Subject: Cargo drone for our island and valley routes

Hello,

We carry medicine, spare parts and mail to small landing places that have no runway and often nobody on duty. We need an uncrewed electric cargo aircraft that takes off and lands vertically and flies the distance on wings. We plan to take 20 aircraft a year.

It has to carry 40 kg. Take-off mass with that load is limited to 145 kg. Single items measure up to 500 x 340 x 300 mm, and we want at least 65 litres in all. At the far end the aircraft must set its load on the ground by itself, with nobody near it. The longest round trip is 200 km, at a cruise of 110 km/h or more.

Between flights it stands in a shelter that is 1.9 m wide, 2.1 m long and 2.7 m high inside. On open ground it must stand safely in a 12 m/s wind, empty or loaded. It works in rain and from -20 to +40 °C.

Our ground chargers serve lithium-ion batteries of 115.2 V nominal. One person should change the batteries in two minutes, lifting no more than 25 kg at a time. If one battery fails in the air, the aircraft must still come down under control.

Our workshop is a plain one, with bench tools, a few metalworking machines and no clean room or oven. We want to repair damaged structure there. At the landing places we have hand tools only, and with those we must be able to change a wing, a motor or a propeller.

Please tell us openly where a target can't be met.

Kind regards,
Head of flight operations

# The design

**What hover and cruise ask**

The brief's 145 kg would need 1,420 N of lift. My parts add up to about 120 kg empty, so I size for 160 kg loaded, or 1,570 N. Hover sets the motors and batteries. Cruise sets the wing, and its root moment sets the frame.

**One set of rotors for both**

Fixed lift rotors with a separate pusher would be simple, but eight idle motors and propellers, about 10 kg, would ride along in cruise. Tipping the whole aircraft on its tail would tip the cargo too. So the rotors tilt and the body stays level.

Two cross tubes, 1,200 mm apart, each carry a rotor pod at both ends. Each pod has two motors back to back, turning opposite ways, with 400 mm propellers. Four single rotors of that size would each need 14 kW even ideally: 393^1.5 / √(2 x 1.225 x 0.126). At 12,000 rpm that is 11 N m, over the motor's 10 N m peak. Eight motors share an estimated 67 kW, or 6.7 N m each. Larger discs would save power, but with the rotor axes 629 mm from the centre line a 300 mm blade would strike the rear body. Longer tubes would bend more and widen the parked aircraft.

**Wings that serve as legs**

The span is about 4.9 m and the shelter is 1.9 m wide, so the wings must fold. Folded up, they would leave the aircraft needing separate legs. Folded down through 84 degrees, they are the legs. They splay by 6 degrees and leave 1.63 m under the belly for the cargo. Flat soles under the tips carry the aircraft, and carbon skid rods, 22 mm off the ground, catch it if it rocks.

Parked in a 12 m/s wind, about 2.4 m² of side area takes 250 N at some 1.3 m height, or 330 N m. The empty weight resists with 1,180 N x 0.74 m = 870 N m.

**Carrying the wing moment through the hinge**

In level flight each wing lifts about 700 N, 0.86 m from its hinge: 600 N m. Two 16 mm bolts, 62 mm apart across the hinge, lock the wing at both ends of its travel. Each takes 600 / 0.062 = 9.7 kN, or 55 MPa in shear over its bored section. Bending governs, with 9.7 kN x 9.2 mm / 390 mm³ = 229 MPa, so the bolts must be of hardened steel, which the model doesn't specify yet. The actuator therefore only moves the wing. Its 7.5 kN acts on a 27 mm lever at the worse end and gives 200 N m, against roughly 90 N m of wing weight.

The lugs, arms and main spar are 7075-T6. The main lug is weakest at its release screw's hole, with about 550 N m / 3,690 mm³ = 149 MPa. A 12.7 mm yoke joins both sides across the fuselage. Between the side beams it carries 700 N x 1.16 m = 812 N m, or 102 MPa through its lightening holes.

**Tilting the tubes and feeding the motors**

Thrust acts through each tube's axis, so the tilt drive works mainly against friction, inertia and uneven air loads. A self-locking worm gear motor with a 4:1 spur pair gives 50 N m. That is 830 N at the wheel's 60 mm pitch radius. One bearing block holds both bearing and gearbox pilot, which fixes the 75 mm gear centres. Padded posts in the wheel's slots end the travel.

The bought carbon tube is 46 x 42 mm. Hover bends it with 393 N x 426 mm = 167 N m. Four lead windows lie on the neutral axis of that bending and leave a modulus of about 2,850 mm³, so the nominal stress there is 59 MPa. The tilt wheel's screw holes, near the tube's top and bottom, leave only some 2,430 mm³, or 69 MPa, and raise it further at their edges. A drilled tube must be load-tested before any flight. One large opening in the bent wall would cost far more strength. Each 16 mm motor lead has its own lined window and a slack loop for the 95 degrees of tilt.

**Two batteries, eight motors**

One 40 kg battery breaks the lifting limit. Two 20 kg packs, 115.2 V and 40 Ah each, hold 9.2 kWh. One feeds the upper motors and the other the lower ones, so losing a pack leaves one live motor in every pod. A fused tie then lets the remaining pack feed all eight. The packs plug onto sockets in the floor and lift out through the top hatch.

**Setting the load down**

Dropping the load could damage it, and landing on a low belly would bring the propellers near the ground. Instead the whole cargo box comes down on four cords. In flight it hangs on four bolts. Two drums lower it, each needing 216 N x 16.6 mm = 3.6 N m of its motor's 8 N m. On the way up, guides centre the box.

**Structure for 20 aircraft and a plain workshop**

Carbon sandwich would be lighter, but it needs moulds, and repairs need laminating. I choose aluminium sheet for webs, bulkheads and cargo box, since laser-cut plates slot together and need no tooling. Cleats are bonded and riveted. The two shells and the hatch are ASA, formed over simple plugs. ASA moves more with temperature than aluminium, so 4 mm rubber mounts and cushions carry the shells.

Fairings, ducts and brackets are PA12, printed from powder. They need even walls and openings to clear the powder. Wing skins are rolled from 0.46 mm aluminium and bonded over ribs, with foam cores in the long middle bay. Motors, propellers, gear motors, actuators, bearings, carbon tubes and most electronics are bought. The flight board and the two node boards are our own.

**Building and servicing it**

The hinges go onto the side beams first, then yoke, bulkheads and webs. Drives, hoists and electrics follow on the open frame, then the lower shell, cross tubes and pods. The upper shell goes on over the packs. The wings and cargo box come last.

A wing slides off after two screws, and its plug parts by itself. A motor has four screws, under a pod cover that two more hold, and a propeller has three. Panels under the side bays give access to the electrics.

**Check against the brief**

- Payload, 40 kg: hover is to be tested. The torque of 6.7 N m is just over the motor's rated 6.5, so hover is for take-off and landing only.
- Take-off mass, 145 kg: missed. It is about 160 kg, and the harness adds some 10 kg more, which raises the torque to about 7.1 N m. Could you accept 170 kg or more?
- Cargo: met, with 76 litres and about 585 x 378 x 334 mm clear.
- Unattended unloading: missed in part. The box comes down by itself but stays tied to its cords, so someone must empty it before the aircraft leaves. The 1,627 mm of drop just reaches level ground, and lower ground would leave the box hanging. It needs longer cords, with releases that open only once it stands. The box left behind then needs a flat lid, and the bay, which flies home open, a rain shield for the electrics and a drag test.
- Range, 200 km: missed. Cruise at 110 km/h takes an estimated 9 kW, so 9.2 kWh would last for about 110 km even without any hover. At the 150 km/h that the wings need, drag may be up to 1,063 / 572 = 1.86 times as high, which leaves as little as 60 km. Would shorter routes do?
- Cruise at 110 km/h: to be tested. Even with the rear rotors lifting 170 N, the wings need a lift coefficient of 700 N / (572 Pa x 0.81 m²) = 1.5, which is close to stall. With the harness it must cruise at 150 km/h, for 749 N / (1,063 Pa x 0.81 m²) = 0.87, which may cost range.
- Shelter: met, at 1.66 m wide, 1.83 m long and 2.43 m high.
- Standing in wind: met by calculation, with a factor of 2.6 sideways. Wind from ahead or behind may rock it onto its skids, which then hold it: even 330 N m needs only 330 / 1,180 = 0.28 m of reach, and they have at least 0.70 m from the wing's middle.
- Rain and temperature: to be tested. The hatch is sealed and the feet drain, but the motors and tilt gears are open. At -20 °C the packs give less power, so they need warming before flight, and the model has no heater.
- Voltage: met, with 32 cells x 3.6 V = 115.2 V. Your chargers need a lead that fits the pack's plug and closes its pilot contacts.
- Battery change: 20 kg a lift is met and the time is to be tested. The hatch is over 2.1 m up, so the person needs a platform. It must have guard rails and a pack shelf, and stand outside the shelter, which has no room for it. The packs sit 0.52 m behind the tip of the nose, so lifting them at that reach must be tried too.
- One battery lost: missed when loaded, else to be tested. Loaded, one pack can't quite hold a hover, so the aircraft would land sinking. Each pack, with its plug, contactor and fuses, must give 67 x (170/160)^1.5 = 73 kW at the shafts plus a reserve to brake the descent, and still weigh no more than 25 kg.
- Field changes with hand tools: met for motors and propellers, missed for a wing. The aircraft stands on its wings, so changing one also takes a trestle under the body. Each landing place needs one with a jack, and the frame firm points for it.
- Workshop repair: not shown yet for the metal frame. Rivets can be drilled out and plates replaced, but the bonds need a glue that cures without an oven, still to be chosen and tried. Shells, printed parts and carbon tubes are replaced.

The main weakness is thrust: full power gives an estimated 1.2 to 1.4 times the weight at 160 kg, less once the harness is counted, and a loaded hover at 3,000 m altitude is out of reach. The aircraft isn't stable in pitch by itself and can't glide, because the rear rotors hold its pitch in cruise. The motors work near the limit of air cooling and need a bench run before any flight. The propellers' tips allow 14,000 rpm, or (14/12)² = 1.36 times the hover thrust at 160 kg, so stronger motors need propellers with wider blades too. These and a parachute have to be sized, and all add weight.

The model that follows has none of this yet, and all four steps hold up its release:

1. Settle mass and range with you.
2. Size motors, propellers, packs and parachute for that mass.
3. Try platform and trestle.
4. Work out the longer cords, their releases, the box's lid and the bay's rain shield.

design.py (build123d, millimetres) builds the pieces and their assembly, and ends with product, the parts list, where each made piece names the folder of its shop programs. Its other words: bodies: what moves as one, the first standing still; joins: how the copies of a body hold; joints: a tree, each at 0 in the pose drawn; loops: pins that close a linkage; couples: gears, screws, belts and cables; cables: drawn only; order: each copy with the way it comes from, and how far; show: about six seconds of the product at work; carries: the load of its use; yearly: how many are made in a year; spec: the ratings, loads, sizes and flows of such a product; drives: what moves each axis; tools: tool points with their payload; balances: it walks, flies, swims or balances. Part 1 of 5:

FILE: design.py
"""Cargo VTOL aircraft: eight tilting rotors on two cross tubes, and two wings that fold down to stand on.

z is up, the nose points to -y, and +x is the aircraft's left side. Of a pair of copies the left one comes first.
Heights in the fuselage count from its widest line. A wing's own X runs along the span and its Z points up in flight.
"""

import functools
import math

from build123d import *


# Axes
HINGE_X, LEG, SPLAY = 545, 1868, 6  # wing hinge from the centre line; hinge to skid; the legs' lean
FOLD = 90 - SPLAY
SKID_U, SOLE = 5, 30  # the skid's axis above the wing's plane, and above the floor
MID_Z = LEG * math.cos(math.radians(SPLAY)) - SKID_U * math.sin(math.radians(SPLAY)) + SOLE
TUBE_Y, FRONT_Z, REAR_Z, ROTOR_X, TILT = 600, -105, -36, 629, 95

# Fuselage: each line is its greatest size, the station of that, and the fullness ahead of and behind it
NOSE_Y, TAIL_Y = -820, 1010  # the tail end
WIDTH, CROWN, BELLY = (404, 80, 3.1, 2.3), (275, 80, 1.7, 2.8), (251, -350, 2.6, 2.0)
SHELL, BOND, RIM_BOND = 2.6, 0.2, 0.09
FLANK_X, FLANK_Y, FLANK_WALL, FLANK_RIB_Z = 388, (-305, 376), 3.5, (20, -25, -50)
FACET_X, FACET_Y = 372, (-90, 300)
HOLLOW_X, HOLLOW_Y = 416, 20  # centre of the spindle-shaped hollow in each flank
HATCH_X, HATCH_Y, HATCH_GAP, HATCH_R = 284, (-430, 540), 1, 4  # its rear edge
SILL_LAP, SILL_LIP, SILL_T, SILL_JOINTS, SEAL_T, SEAL_ROOM = 12, 8, 2.4, (-370, 25, 420), 4, 2.8
TAB_X, TAB_Z, TAB = 286, (104, 132), (20, 7.5)  # the upper shell's screws at the front and rear bulkhead
GIVE, MOUNT_D, MOUNT_WAIST = 4, 14, 10  # 40 K move the shells' ends 1.2 to 1.6 mm on the frame: they hang on it by rubber so thick
CUSHION_W, CUSHION_LIP, CUSHION_TOP = 10, 4, (-50, -130, -50)  # the lower shell's cushions on the three bulkheads
STRIP_Z, STRIP_T = (-8, 14), 2  # the lap behind the shells' seam
LATCH_D, LATCH_IN, LATCH_REACH, LATCH_PAD, CAM_T, DRIVE_SQUARE = 12, 18, 22, 8.4, 3.42, 5.5
LATCH_SIDE_Y, WASHER = (-130, 240), (9, 3.2, 0.8)  # flush latches on the hatch's long edges; ISO 7093 M3 washers behind square drives
ACCESS_X, ACCESS_Y = 2 * ((224, 340),) + ((-150, 150),), ((-405, -215), (-140, 400), (-385, -217))  # flush panels under the side bays and the packs
ACCESS_GAP, ACCESS_LAP, ACCESS_LEDGE, ACCESS_SCREW_IN, ACCESS_SCREWS, INSERT = 0.5, 10, 13, 7, (2, 4, 3), (4, 4)  # screws along each side; M3 inserts
ACCESS_HOLE = 3.9  # room for the scatter of a printed panel and its frame
INLETS_AT, INLET, INLET_PITCH, INLETS = ((270, -310, 1), (270, 0, 1), (0, -301, 4)), (50, 5), 11, 12  # air comes in through these panels: middle and columns
VENT_X, VENT_Y, VENT, VENT_PITCH, VENTS = 306, 510, (80, 6.35), 10, 7  # and leaves under a duct behind each bay fan
DUCT_MOUTH, DUCT_RIM, DUCT_WALL, DUCT_BEND, DUCT_GAP, DUCT_FLANGE = (68, 88), 6, 1.6, 60, 3, (46, 3)
PORT_Y, PORT_D, PORT_HOLE, PORT_FLANGE = (-817, -540), 6, 6.1, 14  # flush pitot and static ports under the nose
PAN_ROWS = ((-195, 215, 222), (-165, 262, 258), (-60, 264, 254), (60, 274, 248), (170, 304, 246), (290, 314, 246), (390, 302, 236), (452, 272, 224), (488, 200, 178))  # station, half width, depth
PAN_FULL, PAN_WALL, PAN_SPLIT, PAN_GAP = 3.6, 2.2, 148, 1
PAN_POST_X, PAN_POST_D, PAN_KEEL_Y, PAN_DRAIN_Y, DRAIN_D = 120, 14, -150, (-60, 250), 6
FIN_ROOT, FIN_TIP = (125, 537, 925, 30), (538, 728, 900, 12)  # height, leading edge, trailing edge, thickness
FIN_WALL, FIN_EDGE, FIN_SCREW_Y, FIN_WEB_Y = 2.4, 0.8, (660, 780), (690, 750, 805)

PLATE, THIN, SLOT_PLAY = 2.28, 1.52, 0.2
STOCK_PLAY = 2  # room beside thick plate, for its rolling tolerance
WEB_X, WEB_TOP = 203, 130
WEB_OUT = WEB_X + PLATE
FRONT_FRAME, MAIN_FRAME, REAR_FRAME, FRAME_TOP = -446, -176, 446, 150
BEAM_X, BEAM_W, BEAM_H, BEAM_WALL, BEAM_R, BEAM_L = 245, 50.8, 76.2, 2, 4, 916
BEAM_PLAY, LINER_T, LINER_HOLE = 0.3, 15.88, (48, 24)  # room for glue round a beam; the liner backs its walls in the yoke
COLLAR_T, COLLAR_RIM = 4.76, 11
YOKE_T, YOKE_H, YOKE_RIM, YOKE_HOLE = 12.7, 64, 13, 28  # it carries both wings' moment across the fuselage
CLEAT, CLEAT_T, CLEAT_L, CLEAT_RIVET, RIVET_D = 17.462, 1.5, 240, 10, 4
RIVET_Z = [way * z for way in (-1, 1) for z in (62, 86, 110)]  # clear of beam and yoke; the six bear 9.7 kN, twenty times a main cleat's standing load
SQUARE, SQUARE_WALL = 19.05, 1.5  # square tube of the cross members and rear spars
FLOOR_Z, SHELF_Z = -160, 100  # undersides of the pack floor and the avionics shelf
FLOOR_L, SHELF_Y, SHELF_SIZE, SHELF_PITCH = 240, 514, (330, 96), 74
UPPER_WAY, LOWER_WAY, LEAD_WAY, TIE_WAY = (250, 86, 44), (250, -86, 56), (243, -147, 54), (290, -118, 24)  # cable holes in the bulkheads: x, height, diameter
PIN_WAY = 19  # the fold actuators' pivot pins are drawn through the main bulkhead
AIR_WAY, FAN_X, FAN, FAN_BORE, FAN_PITCH = (316, 0, 56), 322, (80, 80, 38), 76, 71.5  # a fan on the rear bulkhead draws air through each side bay

# Battery packs and cargo
PACK_Y, PACK_X, PACK = -301, 101, (194, 230, 303)
FLOOR_WINDOW, FLOOR_WINDOW_PITCH, PACK_FAN_D, PACK_FAN_H = (140, 40), 116, 70, 25  # a pack's fans draw air up through these windows and between its cells
RAIL_PITCH, RAIL_Z, RAIL_L, RAIL_SCREW_Z = 150, -15, 270, (-46, 100)
RAIL = ((0, 8), (4, 8), (4, 4), (9, 4), (9, 8), (13, 8))  # half of the rail's section: depth, half width
SOCKET, SOCKET_NOSE, SOCKET_PITCH, LEAD_Z, LEAD_PITCH, PACK_LEAD_HOLE = (64, 56, 28), (44, 30, 18), 54, -173, 32, 24
CONTACT, CONTACT_PITCH = (10, 22), 24
CARGO, CARGO_Y, CARGO_Z, CARGO_T, CARGO_R, BAY_PLAY = (386, 590, 338), 140, -188, 0.91, 6, 8
STRAP_W, STRAP_T, STRAP_PITCH, STRAP_TOP, BOLT_Z = 26, 4.76, 510, 28, 82
BOLT_D, BOLT_STROKE, BOLT_TAIL, BOLT_EARS, BOLT_BODY, BOLT_CONE, FOOT = 10, 16, 22, 34, (22, 64), (1.5, 3), 4
CATCH_D, CATCH_L, TRIM = 12, 15, (1, 7)  # the bolts' slots; wall and depth of the trim on the box's rim
GUIDE_W, GUIDE_MOUTH, GUIDE_Z, GUIDE_PLAY, GUIDE_PITCH = 56, 48, (-60, -40, -12, 36), 0.6, 42  # from the bolt: the ramp's foot, the funnel's mouth and throat, the top

# Hoists: a drum above each strap lowers the box to the ground on two cords
HOIST_Z, HOIST_DROP, HORN_W, HORN_FOOT = 174, 1627, 52, 84  # the webs rise to the drums in horns
DRUM_D, DRUM_WALL, DRUM_HUB, DRUM_PIN_IN = 31.75, 1.5, (38.1, 2, 18), 11  # the hub's flange, its thickness and spigot; the pin from the hub's face
SPRING_PIN_D = 4  # nominal diameter: that of the drilled hole
SPRING_PIN_L = 30  # length
SPRING_PIN_WALL = 0.8  # wall thickness
SPRING_PIN_CHAMFER = 0.75  # length of the tapered ends
SPRING_PIN_SLOT = 0.48  # slot width, fitted
CORD_D, CORD_HOLE, CORD_TURNS, KNOT_D, KNOT_Z = 1.5, 2.5, 19, 7, 18  # three turns stay on the drum; the knot lies in a window above the bolt's slot
HOIST_GEARBOX, HOIST_PITCH, HOIST_MOTOR = (50, 50, 36), 36, (36, 70)

# Power and avionics, on the outer face of each web (station, height)
ESC, ESC_PITCH, ESC_FAN = (110, 50, 38), 122, (40, 40, 10)
ESC_AT = ((-312, -68), (-312, -122), (312, -68), (312, -122))
FUSE_AT, FUSE_PITCH, CONTACTOR_AT, CONTACTOR_PITCH, FUSE_BLOCK_AT, FUSE_BLOCK_PITCH = (-62, -120), 96, (40, -120), 66, (150, -92), 92
CONVERTER_AT, CONVERTER_PITCH, SMALL_FUSE_AT, SMALL_FUSE_PITCH = (315, 85), 92, (-112, -62), 48
BAR_AT, BAR_L, BAR_W, BAR_T, BAR_PITCH, INSULATOR_H = (20, -164), 260, 25, 4.76, 160, 20  # the minus bar; all that is live at plus is covered
FEED_TERMINALS, TERMINALS, TERMINAL_D, LUG_T, FEED_LUG_T = (-118, -98), (-46, -8, 10, 50, 112), 6, 3, 4
NODE_AT, NODE_SIZE, NODE_HOLES, STANDOFF = (172, 86), (176, 72), (166, 62), (4.2, 10)
STANDOFF_H = STANDOFF[1] - PLATE
BUMPER, BUMPERS_AT = (9.5, 8), ((-4, 16), (-4, -16))  # they back the node board's middle, between its pins, when a plug is pushed in
FLIGHT_SIZE, FLIGHT_HOLES, DAMPER_H, BOARD_T = (108, 84), (98, 48), 10, 1.6
PLUG_PITCH, PLUG_ROW, PLUG_H = 17, 28, 7
NODE_PLUGS = {name: (PLUG_PITCH * (k % 9 - 4), PLUG_ROW if k > 8 else -PLUG_ROW) for k, name in enumerate((
    "lock", "pack data", "fold encoder", "servo", "tilt encoder", "air data", "controllers", "contactor", "stop",
    "hoist", "pack bolt", "cargo bolts", "fan", "fold", "supply", "tilt", "cross", "trunk"))}
FLIGHT_PLUGS = {"left": (32, -35), "right": (-32, -35), "lidar": (0, -35), "receiver": (32, 35), "radio": (-32, 35), "camera": (0, 35)}
SENSOR_X, SENSOR_Z, SENSOR, SENSOR_PITCH, LENS_D, LENS_L = 50, -208, (40, 40, 44), 24, 24, 34  # on the front bulkhead, well ahead of the belly pan
STOP_Y, STOP_D, MASTER_Y = 690, 16, -418
BRACKET, BRACKET_Z, BRACKET_T = (150, 56, 36), 112, 3

# Cross tubes and tilt drives; all but the tubes
TUBE_D, TUBE_BORE, TUBE_HOLE = 46, 42, 50
WINDOW, WINDOW_PITCH, WINDOWS = (52, 20), 74, 4  # one for each motor's lead, on the neutral axis of the thrust's bending
HOUSING_WALL, HOUSING_RIM = 2, 9
BEARING = (50, 65, 7)
BLOCK_T, BLOCK_R, BLOCK_PITCH, BLOCK_BORE, PILOT_D, PILOT_L = 9.53, 38, 88, 59, 32, 6
SLEEVE_D, SLEEVE_L = 54, 15
MODULE, WHEEL_TEETH, PINION_TEETH, BACKLASH = 1.5, 80, 20, 0.15
CENTRES, DRIVE_ANGLE = MODULE * (WHEEL_TEETH + PINION_TEETH) / 2, 45
WHEEL_GAP, WHEEL_FACE, WHEEL_HUB, WHEEL_L, WHEEL_SCREW_Z, WHEEL_SCREWS = 2, 12, 58, 38, 30, (-45, 0, 45)
WHEEL_X = WEB_X - BLOCK_T - WHEEL_GAP - WHEEL_FACE  # the gears run right beside the bearing block
SLOT_R, SLOT_W, OVERRUN, BUFFER_D = BLOCK_PITCH / 2, 16, 2, 15  # the stop posts run in the wheel's slots
RELIEF_R, RELIEF_END, RELIEF_TEETH = 57.5, 6.35, (30, 63)  # the first and last of the wheel's idle teeth that are left off, where the lower shell comes near
POST_HEX, POST_D, POST_L = (12.7, 4), 11, 19
PINION_FACE, PINION_HUB, PINION_L, DRIVE_SHAFT, KEY = 14, 24, 24, 12, 4
GEARBOX, GEARBOX_PITCH = (56, 56, 45), 40
TILT_RING, TILT_RING_HUB, READER_GAP = (62, 8), (60, 10), 0.5
RING_SLIT, PINCH_AT, PINCH_SEAT = 1.6, (-26.5, 5, 5), 6  # the ring's clamp: its slit, and place and width of the screw's seat

# Rotor pods; a pod's origin lies where the rotor axis crosses the tube's
POD_IN, POD_OUT, POD_TIP, POD_SIDE, POD_END, POD_WALL = -52, 38, 81, 75, 24, 2
CORE_D, CORE_BORE, CORE_FLATS, CORE_X, SPIGOT_L = 62, 34, 14, (-34, -30, 37), 56
CORE_SCREW_X, FAIRING_SCREW = -43, (33, 22)
POD_INLET, POD_INLET_PITCH, POD_INLETS = (52, 5), 9, 7  # the motors' air comes in at each pod's back
SCOOP_MOUTH, SCOOP_L = (64, 18), 66  # a scoop over these slots faces the upper propeller's wash
MOTOR_D, MOTOR_H, MOTOR_FLANGE, MOTOR_PITCH, MOTOR_FOOT = 58, 80, 57, 48, 3.5
MOTOR_ARM, MOTOR_HUB, MOTOR_SOCKET = 14, 30, ((-26, -12), (0.2, 15))  # the base is a cross, open to the air between its arms
STATOR_D, STATOR_L, STATOR_Z, MOTOR_SHAFT = 52, 68, 6.5, 10  # the stator is as large as the bell allows
STATOR_SLOTS, AIR_SLOT, COIL_END = 24, (9, 0.8), (30, 48, 2.5)  # the air's way between two coils; bore, outside and height of the winding's ends
MAGNETS, MAGNET, AIR_GAP, BELL_ROOF, BELL_BOSS = 22, (1.4, 5.4), 0.35, 2.5, 5
COOLING_R, COOLING_D = 18, 10  # air holes through the core, under the motors
BELL_WINDOW, BELL_WINDOWS = (22, 8, 30), 6  # radius, width and sweep; the air leaves here
PROP_R, HUB_D, HUB_H, PROP_CIRCLE, HUB_SINK = 200, 34, 15, 21, 4
UPPER_PITCH, LOWER_PITCH, CAMBER, ROOT_ANGLE, BLADE_FOIL = 254, 305, 0.04, 32, (0.44, 0.24)  # 10 and 12 inches: the lower propeller works in the upper one's wake
BLADE = ((12, 13, 8), (24, 18, 6), (45, 34, 5), (70, 46, 4.5), (105, 45, 3.6), (145, 35, 2.4), (180, 22, 1.4), (PROP_R, 8, 0.6))  # radius, chord, thickness
UPPER_PHASE, LOWER_PHASE = (41, 90, 67, 112), (1, 6, 0, 6)  # front left, front right, rear left, rear right

# Root pods and hinges; their origin lies on the hinge axis
ROOT_LINE = ((0, 51), (150, 48), (262, 19), (286, 0))  # station, radius
ROOT_WALL, BARREL_Y, RING_Y, SEAM = 2, 76, 117, 1
SHOULDER_Z, SHOULDER_X, SHOULDER_WALL, COVER_SCREW_X = (28, 60), (-162, -53), 1.8, -100
SHOULDER_STEP = (-80, 3)  # where the shoulder's wider block ends, and how far it stands proud
ROD_Y, ROD_D, ROD_X, ROD_COLLAR, ROD_STUD = 203, 16, (206, 545), (34, 13), (8, 18)
ARM_T, ARM_GLUE, ARM_Y, ARM_R, ARM_RIM, ARM_PLIES = 12.4, 0.1, 67.5, 44, 13, (4, 1)  # faced plates in front, beside the main spar, and behind
NECK_X, NECK_R, LUG_FILLET = (-52, -196, -174), (24, 50, 60), (44, 12)  # the neck's ends, two below and one above, and their fillets; the main and rear lug's
END_PLAY = 0.4  # at each end of the hinge's stack, which strays 0.15 each way
TIE_D, TIE_BODY, TIE_PLAY, TIE_ANGLE, INNER_TIE_AT = 12, 15.875, 0.03, 235, (-256, -20)  # two ties line all five plates up, and space the stacks
HEX, HEX_PLAY, HEX_PILOT, SHAFT_TIP = 22.225, 0.1, 22, (12, 13)  # 7/8 inch hexagon bar
BUSH, CONE_BUSH, AILERON_BUSH, DRUM_BUSH = (30, 34, 16, 42, 2), (12, 14, 12, 20, 1), (6, 8, 6, 12, 1), (12, 14, 5, 20, 1)  # bore, outside, length, flange, its thickness
BUSH_PRESS, JOURNAL_Y, JOURNAL_COLLAR, FOLD_RING = 0.06, 50, 42, (38, 8)
LOCK_R, LOCK_ANGLES, LOCK_D, LOCK_SINK = 31, (175, -5), 16, (9, 5.5)  # two bolts take the wing's moment as a couple; the seat of a bolt's screw
WINDOW_D, LEAD_R, LEAD_HOLE = 16, 31, 10
CLIPS = {12: (9, 18.5, 1.1), 10: (8, 16, 1)}  # DIN 6799 clips by the size of their pin: groove, outside, thickness
CRANK_R, CRANK_ANGLE, CRANK_HUB, CRANK_EYE, CRANK_PIN, CRANK_T = 37, 127, 19, 10.5, 10, 15.88  # its angle with the wing level
CRANK_SCREW_ANGLE = 30
PIVOT, PIVOT_PIN, RAM_D, CASE_L, RAM_SPARE = (-320, 61), 12, 16, 150, 5  # the stroke has that much to spare at each end

TRAILING, UNDERSIDE, UNDERSIDE_SLOPE = (220, -8), 390, 2.5
FOIL, FOIL_FLAT = ((110, 22), (11, 125), (120, 19), (390, 19), (950, 9)), 2  # radius and angle of each arc, from below round the nose
SKIN, SKIN_BOND, COVE_Y = 0.46, 0.1, 149
CUFF_S, SEAM_S, SEAM_GAP, TIP_S, SPIGOT = 80, (469, 1486), 4, 1820, 10  # both wings have their seams alike
PANELS = ((CUFF_S, SEAM_S[0] - SEAM_GAP / 2), (SEAM_S[0] + SEAM_GAP / 2, SEAM_S[1] - SEAM_GAP / 2), (SEAM_S[1] + SEAM_GAP / 2, TIP_S))
LUG_IN, MAIN_LUG_T, REAR_LUG_T, TANG_PLAY = 77.4, 19.8, 15.2, 0.2
SHIM_T, SHIM_IN, SHIM_PLAY = 0.5, 2, 0.05  # shims above and below each tang are peeled to suit its spar, and keep it out of the spar's corners
MAIN_SPAR, MAIN_WALL, SPAR_S, RELEASE_S = (25.4, 44.45), 2.5, (66, 1852), 74
MAIN_AT, REAR_AT, TANG_S = (-LUG_IN - MAIN_LUG_T / 2, 6.5), (LUG_IN + REAR_LUG_T / 2, 2.5), (242, 162)
RIB_T, RIB_IN, BAY_RIB_IN, BAY_RIB_Y, END_RIB_Y = 6, 4, 12, 135, 196
COVE_WALL = 1
CLOSING_Y, CLOSING_WALL, WEEP_D, SOLE_DRAIN_Y, SOLE_GROOVE = 206, 2, 4, (-140, 0, 140), 1.5  # a closed rib keeps rain out of each foot, and holes drain it
AILERON_AT, AILERON_R, AILERON_WALL, AILERON_PIN, DOWEL_Y = (159, -2.3), 8, 1.4, 6, 24
AILERON_EDGE, PLUG_L = 0.8, 20  # half the trailing edge; the end plugs
HORN_R, HORN_T, LINK_T, LINK_PIN, PIN_COLLAR = 20, 3.04, 2.66, 4, (10, 6.3)
LINK_W, LINK_SHOULDER = 8, 3
SERVO_AT, SERVO, SERVO_PITCH = (-10, 6), (64, 26, 70), 48
TIP_LINE = ((-258, 0), (-228, 22), (-100, 39), (20, 40), (130, 39), (268, 21), (300, 0))  # station, radius
TIP_WALL, SKID_D, SKID_Y = 2.5, 16, (-700, 885)  # the skid's front end

RUN, PIN_PLAY, RELEASE_HOLE, ROD_HOLE = 0.15, 0.04, 6.2, 16.272  # play in plastic bushes and of pins; holes for release screws and rods (41/64 inch)
CLEARANCE = {3: 3.4, 4: 4.5, 5: 5.5, 6: 6.6}
TAPPING_PILOT, TAPPING_HOLE, CLINCH_HOLE, LOCATING_HOLE, SUNK_HEAD = 2.3, 3.2, 5.4, 4.2, 6.72
LOW, HIGH = (Align.CENTER, Align.CENTER, Align.MIN), (Align.CENTER, Align.CENTER, Align.MAX)


# ---------------------------------------------------------------- shared shapes

def polar(radius, angle):
    return radius * math.cos(math.radians(angle)), radius * math.sin(math.radians(angle))


def pair(pitch, x=0, y=0, angle=0):
    """Two points a pitch apart, about (x, y)."""
    u, v = polar(pitch / 2, angle)
    return [(x - u, y - v), (x + u, y + v)]


def corners(width, height):
    return [(x * width / 2, y * height / 2) for x in (-1, 1) for y in (-1, 1)]


def slab(x, y, z):
    """A box between pairs of coordinates."""
    return Solid.make_box(x[1] - x[0], y[1] - y[0], z[1] - z[0], Plane((x[0], y[0], z[0])))


def lathe_section(*points):
    """Half a section through a round piece, from (radius, height) points."""
    with BuildSketch(Plane.XZ) as section:
        with BuildLine():
            Polyline(*points, close=True)
        make_face()
    return section.sketch


def round_piece(*points):
    section = lathe_section(*points)
    with BuildPart() as piece:
        revolve(section, Axis.Z)
    return piece.part


def tube(outside, bore, start, end):
    return round_piece((bore / 2, start), (outside / 2, start), (outside / 2, end), (bore / 2, end))


def girth(line, y, inset=0):
    """Half width, crown or belly of the fuselage at a station, so far under its skin."""
    if inset > 0:
        return min(girth(line, y + polar(inset, a)[1]) - polar(inset, a)[0] for a in range(-90, 91, 2))
    size, at, fore, aft = line
    u, power = ((at - y) / (at - NOSE_Y), fore) if y < at else ((y - at) / (TAIL_Y - at), aft)
    return size * math.sqrt(max(1 - u ** power, 0)) - inset


def skin_height(x, y, side, inset=0):
    return side * girth(CROWN if side > 0 else BELLY, y, inset) * math.sqrt(1 - (x / girth(WIDTH, y, inset)) ** 2)


def on_skin(y, side, x=0):
    """A place on the crown (1) or belly (-1), its z pointing outward."""
    across, along = ((skin_height(x + u, y + v, side) - skin_height(x - u, y - v, side)) / 2 for u, v in ((1, 0), (0, 1)))
    return Location(Plane((x, y, skin_height(x, y, side)), (1, 0, across), (-side * across, -side * along, side)))


def arch(y, width, height, full=2, steps=10):
    """Half an oval across the fuselage, from its left end to its right."""
    turns = [polar(1, 180 * k / steps) for k in range(steps + 1)]
    reach = [(abs(c) ** full + abs(s) ** full) ** (-1 / full) for c, s in turns]
    points = [Vector(width * c * r, y, height * s * r) for (c, s), r in zip(turns, reach)]
    return Edge.make_spline(points, [Vector(0, 0, way * height * math.pi / steps) for way in (1, -1)], parameters=list(range(steps + 1)), scale=False)


@functools.cache
def hull(side, inset=0, skirt=0):
    """The fuselage so far under its skin: the upper half (1), the lower (-1) or the whole (0)."""
    sections = []
    for k in range(23):
        y = (NOSE_Y + TAIL_Y) / 2 - polar((TAIL_Y - NOSE_Y) / 2 - max(inset, 0), 2 + 8 * k)[0]
        width = girth(WIDTH, y, inset)
        edges = [arch(y, width, way * girth(line, y, inset)) for way, line in ((1, CROWN), (-1, BELLY)) if side in (0, way)]
        if side:
            rim = [(-width, y, 0), *([(-width, y, -side * skirt), (width, y, -side * skirt)] if skirt else []), (width, y, 0)]
            edges += [Edge.make_line(a, b) for a, b in zip(rim, rim[1:])]
        sections.append(Wire(edges))
    return Solid.make_loft(sections)


@functools.cache
def half_shell(side):
    return hull(side).cut(hull(side, SHELL))


def spindle(line, wall=0):
    """A body about the y axis, so far under its skin, from tangent arcs that run out from its thickest station."""
    points = [(r - wall, y) if r else (0, y - math.copysign(1.5 * wall, y)) for y, r in line]
    middle = len(points) // 2
    with BuildPart() as body:
        with BuildSketch():
            with BuildLine():
                waist = ThreePointArc(*points[middle - 1:middle + 2])
                for ends, heading in ((points[middle + 1:], waist % 1), (points[middle - 1::-1], -(waist % 0))):
                    for start, end in zip(ends, ends[1:]):
                        heading = TangentArc(start, end, tangent=heading) % 1
                Line(points[0], points[-1])
            make_face()
        revolve(axis=Axis.Y)
    return body.part


@functools.cache
def root_body(inset=0):
    return spindle([(-y, r) for y, r in ROOT_LINE[:0:-1]] + list(ROOT_LINE), inset).rotate(Axis.Y, -FOLD / 2 - 90)


def foil_edges(inset=0):
    """The wing's section so far under its skin, from the lower trailing edge round the nose to the upper."""
    heading = 180 + UNDERSIDE_SLOPE
    along, inward = (lambda: Vector(*polar(1, heading))), (lambda: Vector(*polar(1, heading - 90)))
    at, edges, flat = Vector(*TRAILING) + inward() * inset, [], UNDERSIDE
    for radius, angle in FOIL:
        edges.append(Edge.make_line(at, at := at + along() * flat))
        centre, tangent, heading = at + inward() * (radius - inset), along(), heading - angle
        edges.append(Edge.make_tangent_arc(at, tangent, at := centre - inward() * (radius - inset)))
        flat = FOIL_FLAT
    outer = at - inward() * inset
    return edges + [Edge.make_line(at, at + along() * ((TRAILING[0] - outer.X) / along().X))]


def foil(inset=0, to=TRAILING[0] + 1):
    """The wing's section as a face, cut off at a station."""
    edges = foil_edges(inset)
    with BuildSketch() as section:
        add(Face(Wire([*edges, Edge.make_line(edges[-1] @ 1, edges[0] @ 0)])))
        with Locations((to, 0)):
            Rectangle(2 * TRAILING[0], TRAILING[0], align=(Align.MIN, Align.CENTER), mode=Mode.SUBTRACT)
    return section.sketch


def spar_holes(play=TANG_PLAY):
    with BuildSketch() as holes:
        with Locations(MAIN_AT):
            Rectangle(MAIN_SPAR[0] + play, MAIN_SPAR[1] + play)
        with Locations(REAR_AT):
            Rectangle(SQUARE + play, SQUARE + play)
    return holes.sketch


def gear_section(teeth):
    """Involute teeth of 20 degrees, the first on +x."""
    pitch = MODULE * teeth / 2
    base, root, tip = pitch * math.cos(math.radians(20)), pitch - 1.25 * MODULE, pitch + MODULE
    involute = lambda r: math.degrees(math.tan(a := math.acos(base / max(r, base))) - a)
    half = lambda r: 90 / teeth - math.degrees(BACKLASH / 2 / pitch) + involute(pitch) - involute(r)
    start, edges = max(base, root), []
    radii = (start, (start + tip) / 2, tip)
    for k in range(teeth):
        at = 360 * k / teeth
        for way in (-1, 1):
            edges.append(Edge.make_three_point_arc(*[polar(r, at + way * half(r)) for r in radii]))
            if start > root:
                edges.append(Edge.make_line(polar(root, at + way * half(root)), polar(start, at + way * half(root))))
        edges.append(Edge.make_three_point_arc(*[polar(tip, at + way * half(tip)) for way in (-1, 0, 1)]))
        edges.append(Edge.make_three_point_arc(*[polar(root, at + a) for a in (half(root), 180 / teeth, 360 / teeth - half(root))]))
    return Face(Wire(edges))


# ---------------------------------------------------------------- fuselage skin

LATCHES = [on_skin(HATCH_Y[0] + LATCH_IN, 1), on_skin(HATCH_Y[1] - LATCH_IN, 1) * Rot(0, 0, 180)]
LATCHES += [on_skin(y, 1, side * (HATCH_X - LATCH_IN)) * Rot(0, 0, 90 * side) for y in LATCH_SIDE_Y for side in (1, -1)]
FIN_SCREWS = [on_skin(y, 1) for y in FIN_SCREW_Y]
BAY_Y = [y for y, _ in pair(CARGO[1] + 2 * BAY_PLAY, CARGO_Y)]
LENSES = [(x, FRONT_FRAME - PLATE / 2 - SENSOR[2] / 2) for x in (SENSOR_X, -SENSOR_X)]
PORTS = [on_skin(y, -1) for y in PORT_Y]
BUTTONS = [on_skin(y, -1) for y in (STOP_Y, MASTER_Y)]
VENTS_X = [side * (VENT_X + VENT_PITCH * (k - (VENTS - 1) / 2)) for side in (1, -1) for k in range(VENTS)]
ACCESS_MIDDLE, ACCESS_HALF = [sum(x) / 2 for x in ACCESS_X], [(x[1] - x[0]) / 2 for x in ACCESS_X]
ACCESSWAYS = ((0, 1), (0, -1), (1, 1), (1, -1), (2, 1))  # bay and side


def opening(half_width, stations, radius):
    """An upright prism with round corners, through the whole fuselage."""
    with BuildPart() as prism:
        with BuildSketch():
            with Locations((0, sum(stations) / 2)):
                RectangleRounded(2 * half_width, stations[1] - stations[0], radius)
        extrude(amount=400, both=True)
    return prism.part


def hatchway(inset):
    return opening(HATCH_X - inset, (HATCH_Y[0] + inset, HATCH_Y[1] - inset), HATCH_R)


def accessway(bay, inset, side=1):
    """The opening under the front (0) or main (1) side bay, or under the packs (2)."""
    front, rear = ACCESS_Y[bay]
    return opening(ACCESS_HALF[bay] - inset, (front + inset, rear - inset), HATCH_R).moved(Pos(side * ACCESS_MIDDLE[bay], 0))


def make_upper_shell():
    skin, cut_out = half_shell(1), hatchway(0)
    with BuildPart() as shell:
        add(skin)
        add(slab((-FLANK_X, FLANK_X), (NOSE_Y, TAIL_Y), (RIM_BOND, 300)), mode=Mode.INTERSECT)
        add(cut_out, mode=Mode.SUBTRACT)
        with Locations(*FIN_SCREWS):
            Cylinder(TAPPING_HOLE / 2, 20, mode=Mode.SUBTRACT)
    return shell.part


def make_lower_shell():
    skin, bay = half_shell(-1), opening(WEB_X + 1, BAY_Y, HATCH_R)
    accessways = [accessway(n, 0, side) for n, side in ACCESSWAYS]
    with BuildPart() as shell:
        add(skin)
        add(slab((-FLANK_X, FLANK_X), (NOSE_Y, TAIL_Y), (-300, -RIM_BOND)), mode=Mode.INTERSECT)
        add(bay, mode=Mode.SUBTRACT)  # the cargo box passes here
        add(accessways, mode=Mode.SUBTRACT)
        with BuildSketch():
            with Locations(*[(x, VENT_Y) for x in VENTS_X]):
                SlotOverall(*VENT, rotation=90)
            with Locations(*pair(2 * FACET_X + 100, 0, sum(FACET_Y) / 2)):
                RectangleRounded(100, FACET_Y[1] - FACET_Y[0], HATCH_R)
        extrude(amount=-300, mode=Mode.SUBTRACT)
        with Locations((0, -TUBE_Y, FRONT_Z), (0, TUBE_Y, REAR_Z)):
            Cylinder(TUBE_HOLE / 2, 1000, rotation=(0, 90, 0), mode=Mode.SUBTRACT)
        with Locations(*LENSES):
            Cylinder(LENS_D / 2, 600, mode=Mode.SUBTRACT)
        with Locations(*BUTTONS):
            Cylinder(STOP_D / 2 + 0.25, 20, mode=Mode.SUBTRACT)
        with Locations(*PORTS):
            Cylinder(PORT_HOLE / 2, 20, mode=Mode.SUBTRACT)
    return shell.part


def access_screws(bay, side=1):
    """Where a panel's screws lie, their heads a little under the skin."""
    (front, rear), count = ACCESS_Y[bay], ACCESS_SCREWS[bay]
    rows = [front + 2 * ACCESS_LEDGE + k * (rear - front - 4 * ACCESS_LEDGE) / (count - 1) for k in range(count)]
    return [on_skin(y, -1, side * x) * Pos(0, 0, -BOND) for y in rows for x in (ACCESS_X[bay][0] + ACCESS_SCREW_IN, ACCESS_X[bay][1] - ACCESS_SCREW_IN)]


@functools.cache
def access_panel(bay):
    outline, places, (x, y, columns) = accessway(bay, ACCESS_GAP), access_screws(bay), INLETS_AT[bay]
    with BuildPart() as panel:
        add(hull(-1))
        add(outline, mode=Mode.INTERSECT)
        add(hull(0, SHELL + RIM_BOND), mode=Mode.SUBTRACT)
        with BuildSketch():
            with Locations((x, y)):
                with GridLocations(INLET[0] + INLET_PITCH, INLET_PITCH, columns, INLETS):
                    SlotOverall(*INLET)
        extrude(amount=-300, mode=Mode.SUBTRACT)
        with Locations(*places):
            CounterSinkHole(ACCESS_HOLE / 2, SUNK_HEAD / 2, 2 * SHELL, 90)
    return panel.part


INSERT_SINK = SHELL + BOND


@functools.cache
def panel_frame(bay):
    """It is bonded behind the opening's edge, stiffens it, and holds the panel's inserts."""
    outside, inside, places = accessway(bay, -ACCESS_LAP), accessway(bay, ACCESS_LEDGE), access_screws(bay)
    with BuildPart() as frame:
        add(hull(0, SHELL + RIM_BOND))
        add(outside, mode=Mode.INTERSECT)
        add(slab((-500, 500), (NOSE_Y, TAIL_Y), (-300, -30)), mode=Mode.INTERSECT)
        add(hull(0, SHELL + STRIP_T), mode=Mode.SUBTRACT)
        add(inside, mode=Mode.SUBTRACT)
        with Locations(*[at * Pos(0, 0, -INSERT_SINK - 0.5) for at in places]):
            Cylinder(INSERT[0] + 0.5, INSERT[1] + 1.5, align=HIGH)
            Cylinder(INSERT[0] / 2, 4 * INSERT[1], mode=Mode.SUBTRACT)
    return frame.part


def make_front_left_panel():
    return access_panel(0)


def make_front_right_panel():
    return mirror(access_panel(0), Plane.YZ)


def make_main_left_panel():
    return access_panel(1)


def make_main_right_panel():
    return mirror(access_panel(1), Plane.YZ)


def make_pack_panel():
    return access_panel(2)


def make_front_left_frame():
    return panel_frame(0)


def make_front_right_frame():
    return mirror(panel_frame(0), Plane.YZ)


def make_main_left_frame():
    return panel_frame(1)


def make_main_right_frame():
    return mirror(panel_frame(1), Plane.YZ)


def make_pack_frame():
    return panel_frame(2)


def make_hatch():
    skin = half_shell(1)
    with BuildPart() as hatch:
        add(skin)
        add(slab((HATCH_GAP - HATCH_X, HATCH_X - HATCH_GAP), (HATCH_Y[0] + 1.5 * HATCH_GAP, HATCH_Y[1] - 1.5 * HATCH_GAP), (0, 400)), mode=Mode.INTERSECT)
        with Locations(*LATCHES):
            Cylinder(LATCH_D / 2 + 0.1, 20, mode=Mode.SUBTRACT)
    return hatch.part


SILL_Y = (HATCH_Y[0] - SILL_LAP, HATCH_Y[1] + SILL_LAP)
TABS = ((FRONT_FRAME, 1, TAB_Z[0]), (REAR_FRAME, -1, TAB_Z[1]))  # bulkhead, the face that the tabs lie on, height


@functools.cache
def sill():
    """A rebated frame under the hatchway. It backs the seal, takes the latches' cams and holds the upper shell to the bulkheads."""
    ledge, edge = hull(1, SHELL + SEAL_ROOM), HATCH_X + SILL_LAP
    pads = [Solid.make_cylinder(LATCH_REACH + 12, 2).moved(at * Pos(0, 0, -LATCH_PAD)) for at in LATCHES]
    tabs = [Solid.make_box(*TAB, 100).moved(Pos(x - TAB[0] / 2, y + way * (PLATE / 2 + GIVE + TAB[1] / 2) - TAB[1] / 2, z - TAB[0] / 2)).intersect(hull(1, SHELL + SEAL_ROOM + 1)).solid()
            for y, way, z in TABS for x in (TAB_X, -TAB_X)]
    rebate, inside = hatchway(0).cut(ledge), hatchway(SILL_LIP)
    with BuildPart() as frame:
        add(hull(1, SHELL + RIM_BOND))
        add(hull(1, SHELL + SEAL_ROOM + SILL_T), mode=Mode.SUBTRACT)
        add(pads + tabs)
        with Locations(*[at * Pos(0, 0, -LATCH_PAD) for at in LATCHES[2:]]):
            Cylinder(LATCH_REACH + 10, 5, align=HIGH, mode=Mode.SUBTRACT)  # a flat track for the cam, where the shell curves most
        add(slab((-edge, edge), SILL_Y, (0, 400)), mode=Mode.INTERSECT)
        add(rebate, mode=Mode.SUBTRACT)
        add(inside, mode=Mode.SUBTRACT)
        with Locations(*[(x, y, z) for y, _, z in TABS for x in (TAB_X, -TAB_X)]):
            Cylinder(MOUNT_WAIST / 2, 2 * (PLATE + GIVE + TAB[1]), rotation=(90, 0, 0), mode=Mode.SUBTRACT)
    return frame.part


def sill_part(x, y):
    whole = sill()
    with BuildPart() as part:
        add(whole)
        add(slab(x, y, (0, 400)), mode=Mode.INTERSECT)
    return part.part


def make_front_sill():
    return sill_part((-400, 400), (NOSE_Y, SILL_JOINTS[0] - BOND))


def make_rear_sill():
    return sill_part((-400, 400), (SILL_JOINTS[2], TAIL_Y))


def make_front_left_sill():
    return sill_part((0, 400), (SILL_JOINTS[0], SILL_JOINTS[1] - BOND))


def make_front_right_sill():
    return mirror(make_front_left_sill(), Plane.YZ)


def make_rear_left_sill():
    return sill_part((0, 400), (SILL_JOINTS[1], SILL_JOINTS[2] - BOND))


def make_rear_right_sill():
    return mirror(make_rear_left_sill(), Plane.YZ)


MOUNT_L = TAB[1] + 2 * GIVE


def make_shell_mount():
    """A rubber bush on a flanged sleeve. Two enter a tab from either side, and the screw clamps their sleeves to the bulkhead."""
    bore, waist, rim = CLEARANCE[4] / 2, MOUNT_WAIST / 2, MOUNT_D / 2
    return round_piece((bore, 0), (rim, 0), (rim, -GIVE), (waist, -GIVE), (waist, -MOUNT_L / 2), (bore, -MOUNT_L / 2))


def make_hatch_seal():
    """Drawn free: the hatch squeezes it by 30%, with 0.04 N a millimetre. Its hollow is left out"""
    outside, inside = hatchway(2 * HATCH_GAP), hatchway(SILL_LIP - 0.2)
    with BuildPart() as seal:
        add(hull(1, SHELL + SEAL_ROOM - SEAL_T))
        add(hull(1, SHELL + SEAL_ROOM), mode=Mode.SUBTRACT)
        add(outside, mode=Mode.INTERSECT)
        add(inside, mode=Mode.SUBTRACT)
    return seal.part


def seam_strip(stations):
    """It stands up inside the upper shell, lines the halves up and sheds the rain."""
    with BuildPart() as strip:
        add(hull(0, SHELL + RIM_BOND))
        add(hull(0, SHELL + STRIP_T), mode=Mode.SUBTRACT)
        add(slab((-500, 500), stations, STRIP_Z), mode=Mode.INTERSECT)
    return strip.part


def make_nose_strip():
    return seam_strip((NOSE_Y, FLANK_Y[0] - 1))


def make_tail_strip():
    return seam_strip((FLANK_Y[1] + 1, TAIL_Y))


def tube_housing(y, z):
    """It stands on a rubber ring on the web, steadies the shell, and keeps rain from passing along the cross tube."""
    axis, bore = Plane((WEB_OUT + GIVE, y, z), z_dir=(1, 0, 0)), TUBE_HOLE / 2
    with BuildPart() as housing:
        add(Solid.make_cylinder(bore + HOUSING_RIM, 200, axis))
        add(hull(0, SHELL + STRIP_T + 1), mode=Mode.SUBTRACT)
        add(slab((0, 500), (NOSE_Y, TAIL_Y), (STRIP_Z[0] - 0.5, 100)), mode=Mode.SUBTRACT)
        add([Solid.make_cylinder(bore + HOUSING_WALL, 200, axis), Solid.make_cylinder(BLOCK_R, HOUSING_WALL + 1, axis)])
        add(hull(0, SHELL + RIM_BOND), mode=Mode.INTERSECT)
        add(Solid.make_cylinder(bore, 200, axis), mode=Mode.SUBTRACT)
    return housing.part


def make_front_left_housing():
    return tube_housing(-TUBE_Y, FRONT_Z)


def make_front_right_housing():
    return mirror(make_front_left_housing(), Plane.YZ)


def make_rear_left_housing():
    return tube_housing(TUBE_Y, REAR_Z)


def make_rear_right_housing():
    return mirror(make_rear_left_housing(), Plane.YZ)


def make_housing_pad():
    return tube(2 * BLOCK_R, BLOCK_BORE + 1, 0, GIVE)


def duct_mouth(rim):
    """An upright prism round the left vents."""
    return opening(DUCT_MOUTH[0] / 2 + rim, [y for y, _ in pair(DUCT_MOUTH[1] + 2 * rim, VENT_Y)], HATCH_R).moved(Pos(VENT_X, 0))

def duct_body(wall):
    (width, length), rim = DUCT_MOUTH, DUCT_RIM + 1 - wall
    with BuildPart() as body:
        add(slab((VENT_X - width / 2 - rim, 500), [y for y, _ in pair(length + 2 * rim, VENT_Y)], (-200, FAN_BORE / 2 + 2 * DUCT_WALL - wall)))
        fillet(body.edges().filter_by(Axis.X).group_by(Axis.Z)[-1].sort_by(Axis.Y)[-1], DUCT_BEND - wall)
        add(hull(0, SHELL + DUCT_GAP + wall), mode=Mode.INTERSECT)
    return body.part


@functools.cache
def make_left_duct():
    """It is bonded to the rear bulkhead, and leads all of a bay fan's air out through the vents"""
    outer, room, mouth = duct_body(0), duct_body(DUCT_WALL), duct_mouth(0)
    face, (radius, flange) = Plane.XZ.offset(-REAR_FRAME - PLATE / 2), DUCT_FLANGE
    neck = VENT_Y - DUCT_MOUTH[1] / 2 - DUCT_RIM - REAR_FRAME - PLATE / 2
    with BuildPart() as duct:
        add(outer)
        with BuildSketch(face):
            with Locations((FAN_X, 0)):
                Circle(radius)
                Rectangle(FAN_BORE + 2.5 * DUCT_WALL, 2 * radius + 2, mode=Mode.INTERSECT)  # clear of the beam's collar
        extrude(amount=-flange)
        with BuildSketch(face):
            with Locations((FAN_X, 0)):
                Circle(FAN_BORE / 2 + DUCT_WALL)
        extrude(amount=-neck)
        add(room, mode=Mode.SUBTRACT)
        with BuildSketch(face):
            with Locations((FAN_X, 0)):
                Circle(FAN_BORE / 2)
        extrude(amount=-neck - DUCT_WALL, mode=Mode.SUBTRACT)
        add(mouth & slab((0, 500), (REAR_FRAME, TAIL_Y), (-300, -FAN_BORE / 2)), mode=Mode.SUBTRACT)
    return duct.part


def make_right_duct():
    return mirror(make_left_duct(), Plane.YZ)


@functools.cache
def make_left_duct_seal():
    """Drawn free: the shell squeezes it by a quarter, and slides on it."""
    outside, inside = duct_mouth(DUCT_RIM), duct_mouth(0)
    with BuildPart() as seal:
        add(hull(-1, SHELL + DUCT_GAP - SEAL_T))
        add(outside, mode=Mode.INTERSECT)
        add(hull(0, SHELL + DUCT_GAP), mode=Mode.SUBTRACT)
        add(inside, mode=Mode.SUBTRACT)
    return seal.part


def make_right_duct_seal():
    return mirror(make_left_duct_seal(), Plane.YZ)


def make_latch_barrel():
    return round_piece((4.05, 0.4 - LATCH_PAD), (LATCH_D / 2, 0.4 - LATCH_PAD), (LATCH_D / 2, 0.3), (8, 0.3), (7.5, 1.3), (4.05, 1.3))


CAM_Z = -LATCH_PAD - 0.05


def square_stud(length, square):
    """A shaft below z = 0 that ends in a square above it, tapped M3."""
    with BuildPart() as stud:
        Cylinder(4, length, align=HIGH)
        Box(DRIVE_SQUARE, DRIVE_SQUARE, square, align=LOW)
        with Locations((0, 0, square)):
            Hole(3 / 2, 7)
    return stud.part


def square_lever(length, width, thickness, eye=0):
    """A flat lever along +y, for a square stud."""
    with BuildPart() as lever:
        with BuildSketch():
            Circle(6.5)
            SlotCenterPoint((0, length / 2), (0, length), width)
            Rectangle(DRIVE_SQUARE + 0.1, DRIVE_SQUARE + 0.1, mode=Mode.SUBTRACT)
            if eye:
                with Locations((0, length)):
                    Circle(eye / 2, mode=Mode.SUBTRACT)
        extrude(amount=thickness)
    return lever.part


def make_latch_stud():
    with BuildPart() as stud:
        add(square_stud(1.3 - CAM_Z, CAM_T - 0.1))
        with Locations((0, 0, CAM_Z - 1.3)):
            Box(1.2, 8, 2.4, mode=Mode.SUBTRACT)
    return stud.part


def make_latch_cam():
    return square_lever(LATCH_REACH, 12, CAM_T)


def flank_face(depth):
    """What lies outboard of the flank panel's face, or of its back so far behind it."""
    hollow = root_body(-depth).rotate(Axis.Y, FOLD / 2 + 90).moved(Pos(HOLLOW_X, HOLLOW_Y, 0))
    return [slab((FLANK_X - depth, 500), (-500, 500), (-200, 200)), slab((FACET_X - depth, 500), (FACET_Y[0] - depth, FACET_Y[1] + depth), (-200, depth - 20)), hollow]


@functools.cache
def flank():
    bounds, shoulder = slab((FACET_X - 16, 500), FLANK_Y, (-125, 80)), BARREL_Y + SHOULDER_STEP[1] + 0.5
    outer = hull(0, SHELL + BOND).intersect(bounds).solid().cut(*flank_face(0))
    ribs = [slab((300, 500), (-500, 500), (z - 2, z + 2)) for z in FLANK_RIB_Z]
    room = hull(0, SHELL + BOND + FLANK_WALL).cut(*flank_face(FLANK_WALL)).cut(*ribs)
    with BuildPart() as panel:
        add(outer)
        add(room, mode=Mode.SUBTRACT)
        add(slab((300, 500), (-shoulder, shoulder), (SHOULDER_Z[0] - 0.5, 200)), mode=Mode.SUBTRACT)
        with Locations((FLANK_X, -ROD_Y, 0), (FLANK_X, ROD_Y, 0)):
            Cylinder(ROD_D / 2 + 0.8, 100, rotation=(0, 90, 0), mode=Mode.SUBTRACT)
    return panel.part


def flank_part(start, end):
    """A flank is bonded together from two lengths, which meet under the shoulder"""
    whole = flank()
    with BuildPart() as panel:
        add(whole)
        add(slab((300, 500), (start, end), (-200, 200)), mode=Mode.INTERSECT)
    return panel.part


def make_left_flank_panel():
    return flank_part(NOSE_Y, -RIM_BOND / 2)


def make_right_flank_panel():
    return mirror(make_left_flank_panel(), Plane.YZ)


def make_left_rear_flank_panel():
    return flank_part(RIM_BOND / 2, TAIL_Y)


def make_right_rear_flank_panel():
    return mirror(make_left_rear_flank_panel(), Plane.YZ)


def pan_body(wall):
    sections = []
    for k, (y, width, depth) in enumerate(PAN_ROWS):
        y += wall * ((k < 2) - (k > len(PAN_ROWS) - 3))
        oval = arch(y, width - wall, wall - depth, PAN_FULL, 12)
        sections.append(Wire([oval, Edge.make_line(oval @ 1, oval @ 0)]))
    return Solid.make_loft(sections)


STRAPS_Y = [y for y, _ in pair(STRAP_PITCH, CARGO_Y)]
PAN_POSTS = [(x, y) for y in STRAPS_Y + [y for y, _ in pair(PAN_POST_D + PAN_WALL, PAN_SPLIT)] for x in (PAN_POST_X, -PAN_POST_X)]


def pan_ribs():
    """The lowered box stands on the pan: a keel and four cross ribs lead the ground's push into its straps and floor"""
    core = pan_body(PAN_WALL / 2)
    with BuildPart() as ribs:
        with BuildSketch(Plane.XY.offset(CARGO_Z)):
            with Locations((0, PAN_KEEL_Y)):
                Rectangle(PAN_WALL, STRAPS_Y[1] - PAN_KEEL_Y, align=(Align.CENTER, Align.MIN))
            with Locations(*[(0, y) for y in STRAPS_Y]):
                Rectangle(2 * PAN_POST_X, PAN_WALL)
            with Locations((0, PAN_SPLIT)):
                Rectangle(2 * PAN_POST_X + PAN_POST_D, 2 * PAN_WALL)  # the halves are bonded here
            with Locations(*PAN_POSTS):
                Circle(PAN_POST_D / 2)
        extrude(amount=-100)
        with Locations(*[(0, y, CARGO_Z) for y in STRAPS_Y]):
            Box(CARGO[0], STRAP_W + 2, STRAP_T, align=HIGH, mode=Mode.SUBTRACT)
        add(core, mode=Mode.INTERSECT)
    return ribs.part


@functools.cache
def belly_pan():
    outer, room, ribs = pan_body(0), pan_body(PAN_WALL), pan_ribs()
    with BuildPart() as pan:
        add(outer)
        add(room, mode=Mode.SUBTRACT)
        add(hull(0, -PAN_GAP), mode=Mode.SUBTRACT)
        add(ribs)
        with Locations(*[(x, y, CARGO_Z) for x, y in PAN_POSTS]):
            Hole(TAPPING_PILOT / 2, 18)
        with Locations(*[(x, y, CARGO_Z) for y in PAN_DRAIN_Y for x, _ in pair(2 * DRAIN_D)]):
            Hole(DRAIN_D / 2, 100)
    return pan.part


def pan_half(stations):
    whole = belly_pan()
    with BuildPart() as half:  # in two halves, for the printer's room
        add(whole)
        add(slab((-400, 400), stations, (-400, 0)), mode=Mode.INTERSECT)
    return half.part


def make_front_belly_pan():
    return pan_half((PAN_ROWS[0][0], PAN_SPLIT - RIM_BOND / 2))


def make_rear_belly_pan():
    return pan_half((PAN_SPLIT + RIM_BOND / 2, PAN_ROWS[-1][0]))


def fin_body(wall):
    sections = []
    for z, lead, trail, thick in (FIN_ROOT, FIN_TIP):
        z, chord, half = z - wall, trail - lead, thick / 2 - wall
        nose, tail = Vector(0, lead + 1.3 * wall, z), trail - 0.075 * chord * wall
        sides = [Edge.make_bezier(nose, nose + (way * 4 * half / 3, 0), (way * 4 * half / 3, lead + chord / 2, z), (way * FIN_EDGE, tail, z)) for way in (1, -1)]
        sections.append(Wire([*sides, Edge.make_line(sides[0] @ 1, sides[1] @ 1)]))
    return Solid.make_loft(sections)


def make_fin():
    bosses = [slab((-20, 20), (-5, 5), (-4, 14)).moved(place).intersect(fin_body(FIN_WALL / 2)).solid() for place in FIN_SCREWS]
    webs = [slab((-20, 20), (y - 1.5, y + 1.5), (skin_height(0, y, 1) + 16, FIN_TIP[0] - 20)) for y in FIN_WEB_Y]
    with BuildPart() as fin:
        add(fin_body(0))
        add(fin_body(FIN_WALL).cut(*webs), mode=Mode.SUBTRACT)
        add(bosses)
        add(hull(1, -RIM_BOND), mode=Mode.SUBTRACT)
        with Locations(*FIN_SCREWS):
            Cylinder(TAPPING_PILOT / 2, 24, mode=Mode.SUBTRACT)
    return fin.part


# ---------------------------------------------------------------- frame

CROSS_MEMBERS = [(y, FLOOR_Z - SQUARE / 2) for y, _ in pair(FLOOR_L - 60, PACK_Y)] + [(y, SHELF_Z - SQUARE / 2) for y, _ in pair(SHELF_PITCH, SHELF_Y)]
CLEAT_SIDES = ((FRONT_FRAME, -1), (MAIN_FRAME, -1), (REAR_FRAME, 1))  # each bulkhead, and the face that its cleats lie on
BOLTS_AT = [(y, BOLT_Z) for y in (*STRAPS_Y, PACK_Y)]
CORD_X, CORD_R = (CARGO[0] + STRAP_T) / 2, (DRUM_D + CORD_D) / 2
DRUMS_AT = pair(STRAP_PITCH - 2 * CORD_R, CARGO_Y, HOIST_Z)  # their cords hang plumb over the straps
HOIST_HOLES = corners(HOIST_PITCH, HOIST_PITCH)
LEAD_HOLES = [(PACK_Y + (k - 1.5) * LEAD_PITCH, LEAD_Z) for k in range(3)]  # the tie's, the minus and the plus lead's
RAIL_Y = [y for y, _ in pair(RAIL_PITCH, PACK_Y)]
INSULATORS_AT = pair(BAR_PITCH, *BAR_AT)
GUIDE_SCREWS_AT = [at for place in BOLTS_AT[:2] for at in pair(GUIDE_PITCH, *place)]
STANDOFFS_AT = [(NODE_AT[0] + y, NODE_AT[1] + z) for y, z in corners(*NODE_HOLES)]
BLOCK_HOLES = pair(BLOCK_PITCH, angle=DRIVE_ANGLE + 90)
DRIVE_AT = polar(CENTRES, DRIVE_ANGLE)
GEARBOX_HOLES = [tuple(Vector(*DRIVE_AT) + Vector(*at).rotate(Axis.Z, DRIVE_ANGLE))[:2] for at in corners(GEARBOX_PITCH, GEARBOX_PITCH)]
UNIT_STUDS_AT = [at for place in ESC_AT for at in pair(ESC_PITCH, *place)]
UNIT_STUDS_AT += pair(FUSE_PITCH, *FUSE_AT) + pair(CONTACTOR_PITCH, *CONTACTOR_AT) + pair(FUSE_BLOCK_PITCH, *FUSE_BLOCK_AT)
UNIT_STUDS_AT += pair(CONVERTER_PITCH, *CONVERTER_AT) + pair(SMALL_FUSE_PITCH, *SMALL_FUSE_AT)
UNIT_STUDS_AT += [at for place in BOLTS_AT for at in pair(BOLT_EARS, *place, 90)]
WEB_CLINCHED = {STANDOFF[0]: STANDOFFS_AT, 4: UNIT_STUDS_AT, 5: INSULATORS_AT}
YOKE_Y, YOKE_R = MAIN_FRAME + (PLATE + YOKE_T) / 2, BEAM_H / 2 + YOKE_RIM
FRAME_FACES = [(y + way * PLATE / 2, way) for y, way in CLEAT_SIDES]
BAY_FACES = [(YOKE_Y + YOKE_T / 2, 1), (REAR_FRAME - PLATE / 2, -1)]  # cleats on the cargo bay's two ends hold each web between its slots
WEB_WINDOWS = ((PACK_Y, 0, 110, 76), (-10, 0, 270, 76), (325, 0, 200, 76), (-3, 86, 154, 56), (-492, -92, 36, 62), (492, -85, 36, 66), (-492, 35, 36, 60), (492, 35, 36, 50))


def at_tubes(points):
    """Points about a cross tube, +x toward the wing, as points of the web at both tubes."""
    return [(way * (u - TUBE_Y), z + v) for way, z in ((1, FRONT_Z), (-1, REAR_Z)) for u, v in points]


def make_keel_web():
    end = at_tubes([(0, -44), (-25, -30), (-43, -5), (-47, 38), (-10, 75)])
    horns = [at for y, z in DRUMS_AT for at in ((y - HORN_FOOT / 2, WEB_TOP), *pair(HORN_W, y, z + HORN_W / 2), (y + HORN_FOOT / 2, WEB_TOP))]
    with BuildPart() as web:
        with BuildSketch():
            with BuildLine():
                Polyline(*end[:5], (FRONT_FRAME - 24, WEB_TOP), *horns, (SHELF_Y + 55, WEB_TOP), *end[:4:-1], (REAR_FRAME + 20, -150), (250, -178), (0, -192), (FRONT_FRAME - 20, -192), close=True)
            make_face()
            fillet(vertices(), 12)
            with Locations(*[(y, 0) for y, _ in CLEAT_SIDES]):
                Rectangle(PLATE + SLOT_PLAY, 2 * WEB_TOP, align=(Align.CENTER, Align.MIN), mode=Mode.SUBTRACT)
            with Locations((YOKE_Y + STOCK_PLAY / 2, -YOKE_R - 1)):
                Rectangle(YOKE_T + SLOT_PLAY + STOCK_PLAY, 2 * WEB_TOP, align=(Align.CENTER, Align.MIN), mode=Mode.SUBTRACT)
            for y, z, length, height in WEB_WINDOWS:
                with Locations((y, z)):
                    RectangleRounded(length, height, 14, mode=Mode.SUBTRACT)
            with Locations(*CROSS_MEMBERS):
                Rectangle(SQUARE + SLOT_PLAY, SQUARE + SLOT_PLAY, mode=Mode.SUBTRACT)
            for size, places in (
                    (BLOCK_BORE, at_tubes([(0, 0)])), (CLEARANCE[6], at_tubes(BLOCK_HOLES)), (CLEARANCE[5], at_tubes(GEARBOX_HOLES)), (PILOT_D + 1, at_tubes([DRIVE_AT])),
                    (ROD_D + 2, pair(2 * ROD_Y)), (BOLT_D + 0.6, BOLTS_AT), (PACK_LEAD_HOLE, LEAD_HOLES),
                    (DRUM_BUSH[1], DRUMS_AT), (CLEARANCE[4], [(y + u, z + v) for y, z in DRUMS_AT for u, v in HOIST_HOLES]),
                    (TAPPING_HOLE, [(y, z) for y in RAIL_Y for z in RAIL_SCREW_Z] + GUIDE_SCREWS_AT),
                    (RIVET_D + 0.1, [(y + way * CLEAT_RIVET, z) for y, way in FRAME_FACES + BAY_FACES for z in RIVET_Z]), *WEB_CLINCHED.items()):
                with Locations(*places):
                    Circle(size / 2, mode=Mode.SUBTRACT)
        extrude(amount=PLATE / 2, both=True)
    return web.part


def frame_outline(y, inset):
    """The inside of the shell at a bulkhead, in circular arcs."""
    width, crown, belly = (min(girth(line, y + way * PLATE / 2, SHELL + BOND) for way in (-1, 1)) - inset for line in (WIDTH, CROWN, BELLY))
    points = [(width * c, (crown if s > 0 else belly) * s) for c, s in (polar(1, 7.5 * k) for k in range(49))]
    return Face(Wire([Edge.make_three_point_arc(*points[k:k + 3]) for k in range(0, 48, 2)]))


def cable_way(x, z, size):
    return size, pair(2 * x, 0, z)


def bulkhead(y, top, window, holes=()):
    with BuildPart() as frame:
        with BuildSketch():
            add(frame_outline(y, GIVE))
            with Locations((0, top)):
                Rectangle(1000, 1000, align=(Align.CENTER, Align.MIN), mode=Mode.SUBTRACT)
            if FLANK_Y[0] < y < FLANK_Y[1]:
                with Locations(*pair(2 * (FACET_X - 18) + 100, 0, -22)):
                    Rectangle(100, 212, mode=Mode.SUBTRACT)  # room for the flank panels
            with Locations(*pair(2 * WEB_X + PLATE)):
                Rectangle(PLATE + SLOT_PLAY, 600, align=(Align.CENTER, Align.MAX), mode=Mode.SUBTRACT)
            with Locations(*pair(2 * BEAM_X)):
                RectangleRounded(BEAM_W + BEAM_PLAY, BEAM_H + BEAM_PLAY, BEAM_R, mode=Mode.SUBTRACT)
            with Locations((0, sum(window) / 2)):
                RectangleRounded(320, window[1] - window[0], 30, mode=Mode.SUBTRACT)
            for size, places in (cable_way(*UPPER_WAY), cable_way(*LOWER_WAY), (RIVET_D + 0.1, [at for z in RIVET_Z for at in pair(2 * (WEB_X - CLEAT_RIVET), 0, z)]), *holes):
                with Locations(*places):
                    Circle(size / 2, mode=Mode.SUBTRACT)
        extrude(amount=PLATE / 2, both=True)
    return frame.part


SENSOR_SCREWS_AT = [at for x in (SENSOR_X, -SENSOR_X) for at in pair(SENSOR_PITCH, x, SENSOR_Z)]
FAN_SCREWS_AT = [(x + way * FAN_PITCH / 2, way * FAN_PITCH / 2) for x in (FAN_X, -FAN_X) for way in (-1, 1)]
REAR_NUTS_AT = pair(2 * TAB_X, 0, TAB_Z[1]) + FAN_SCREWS_AT
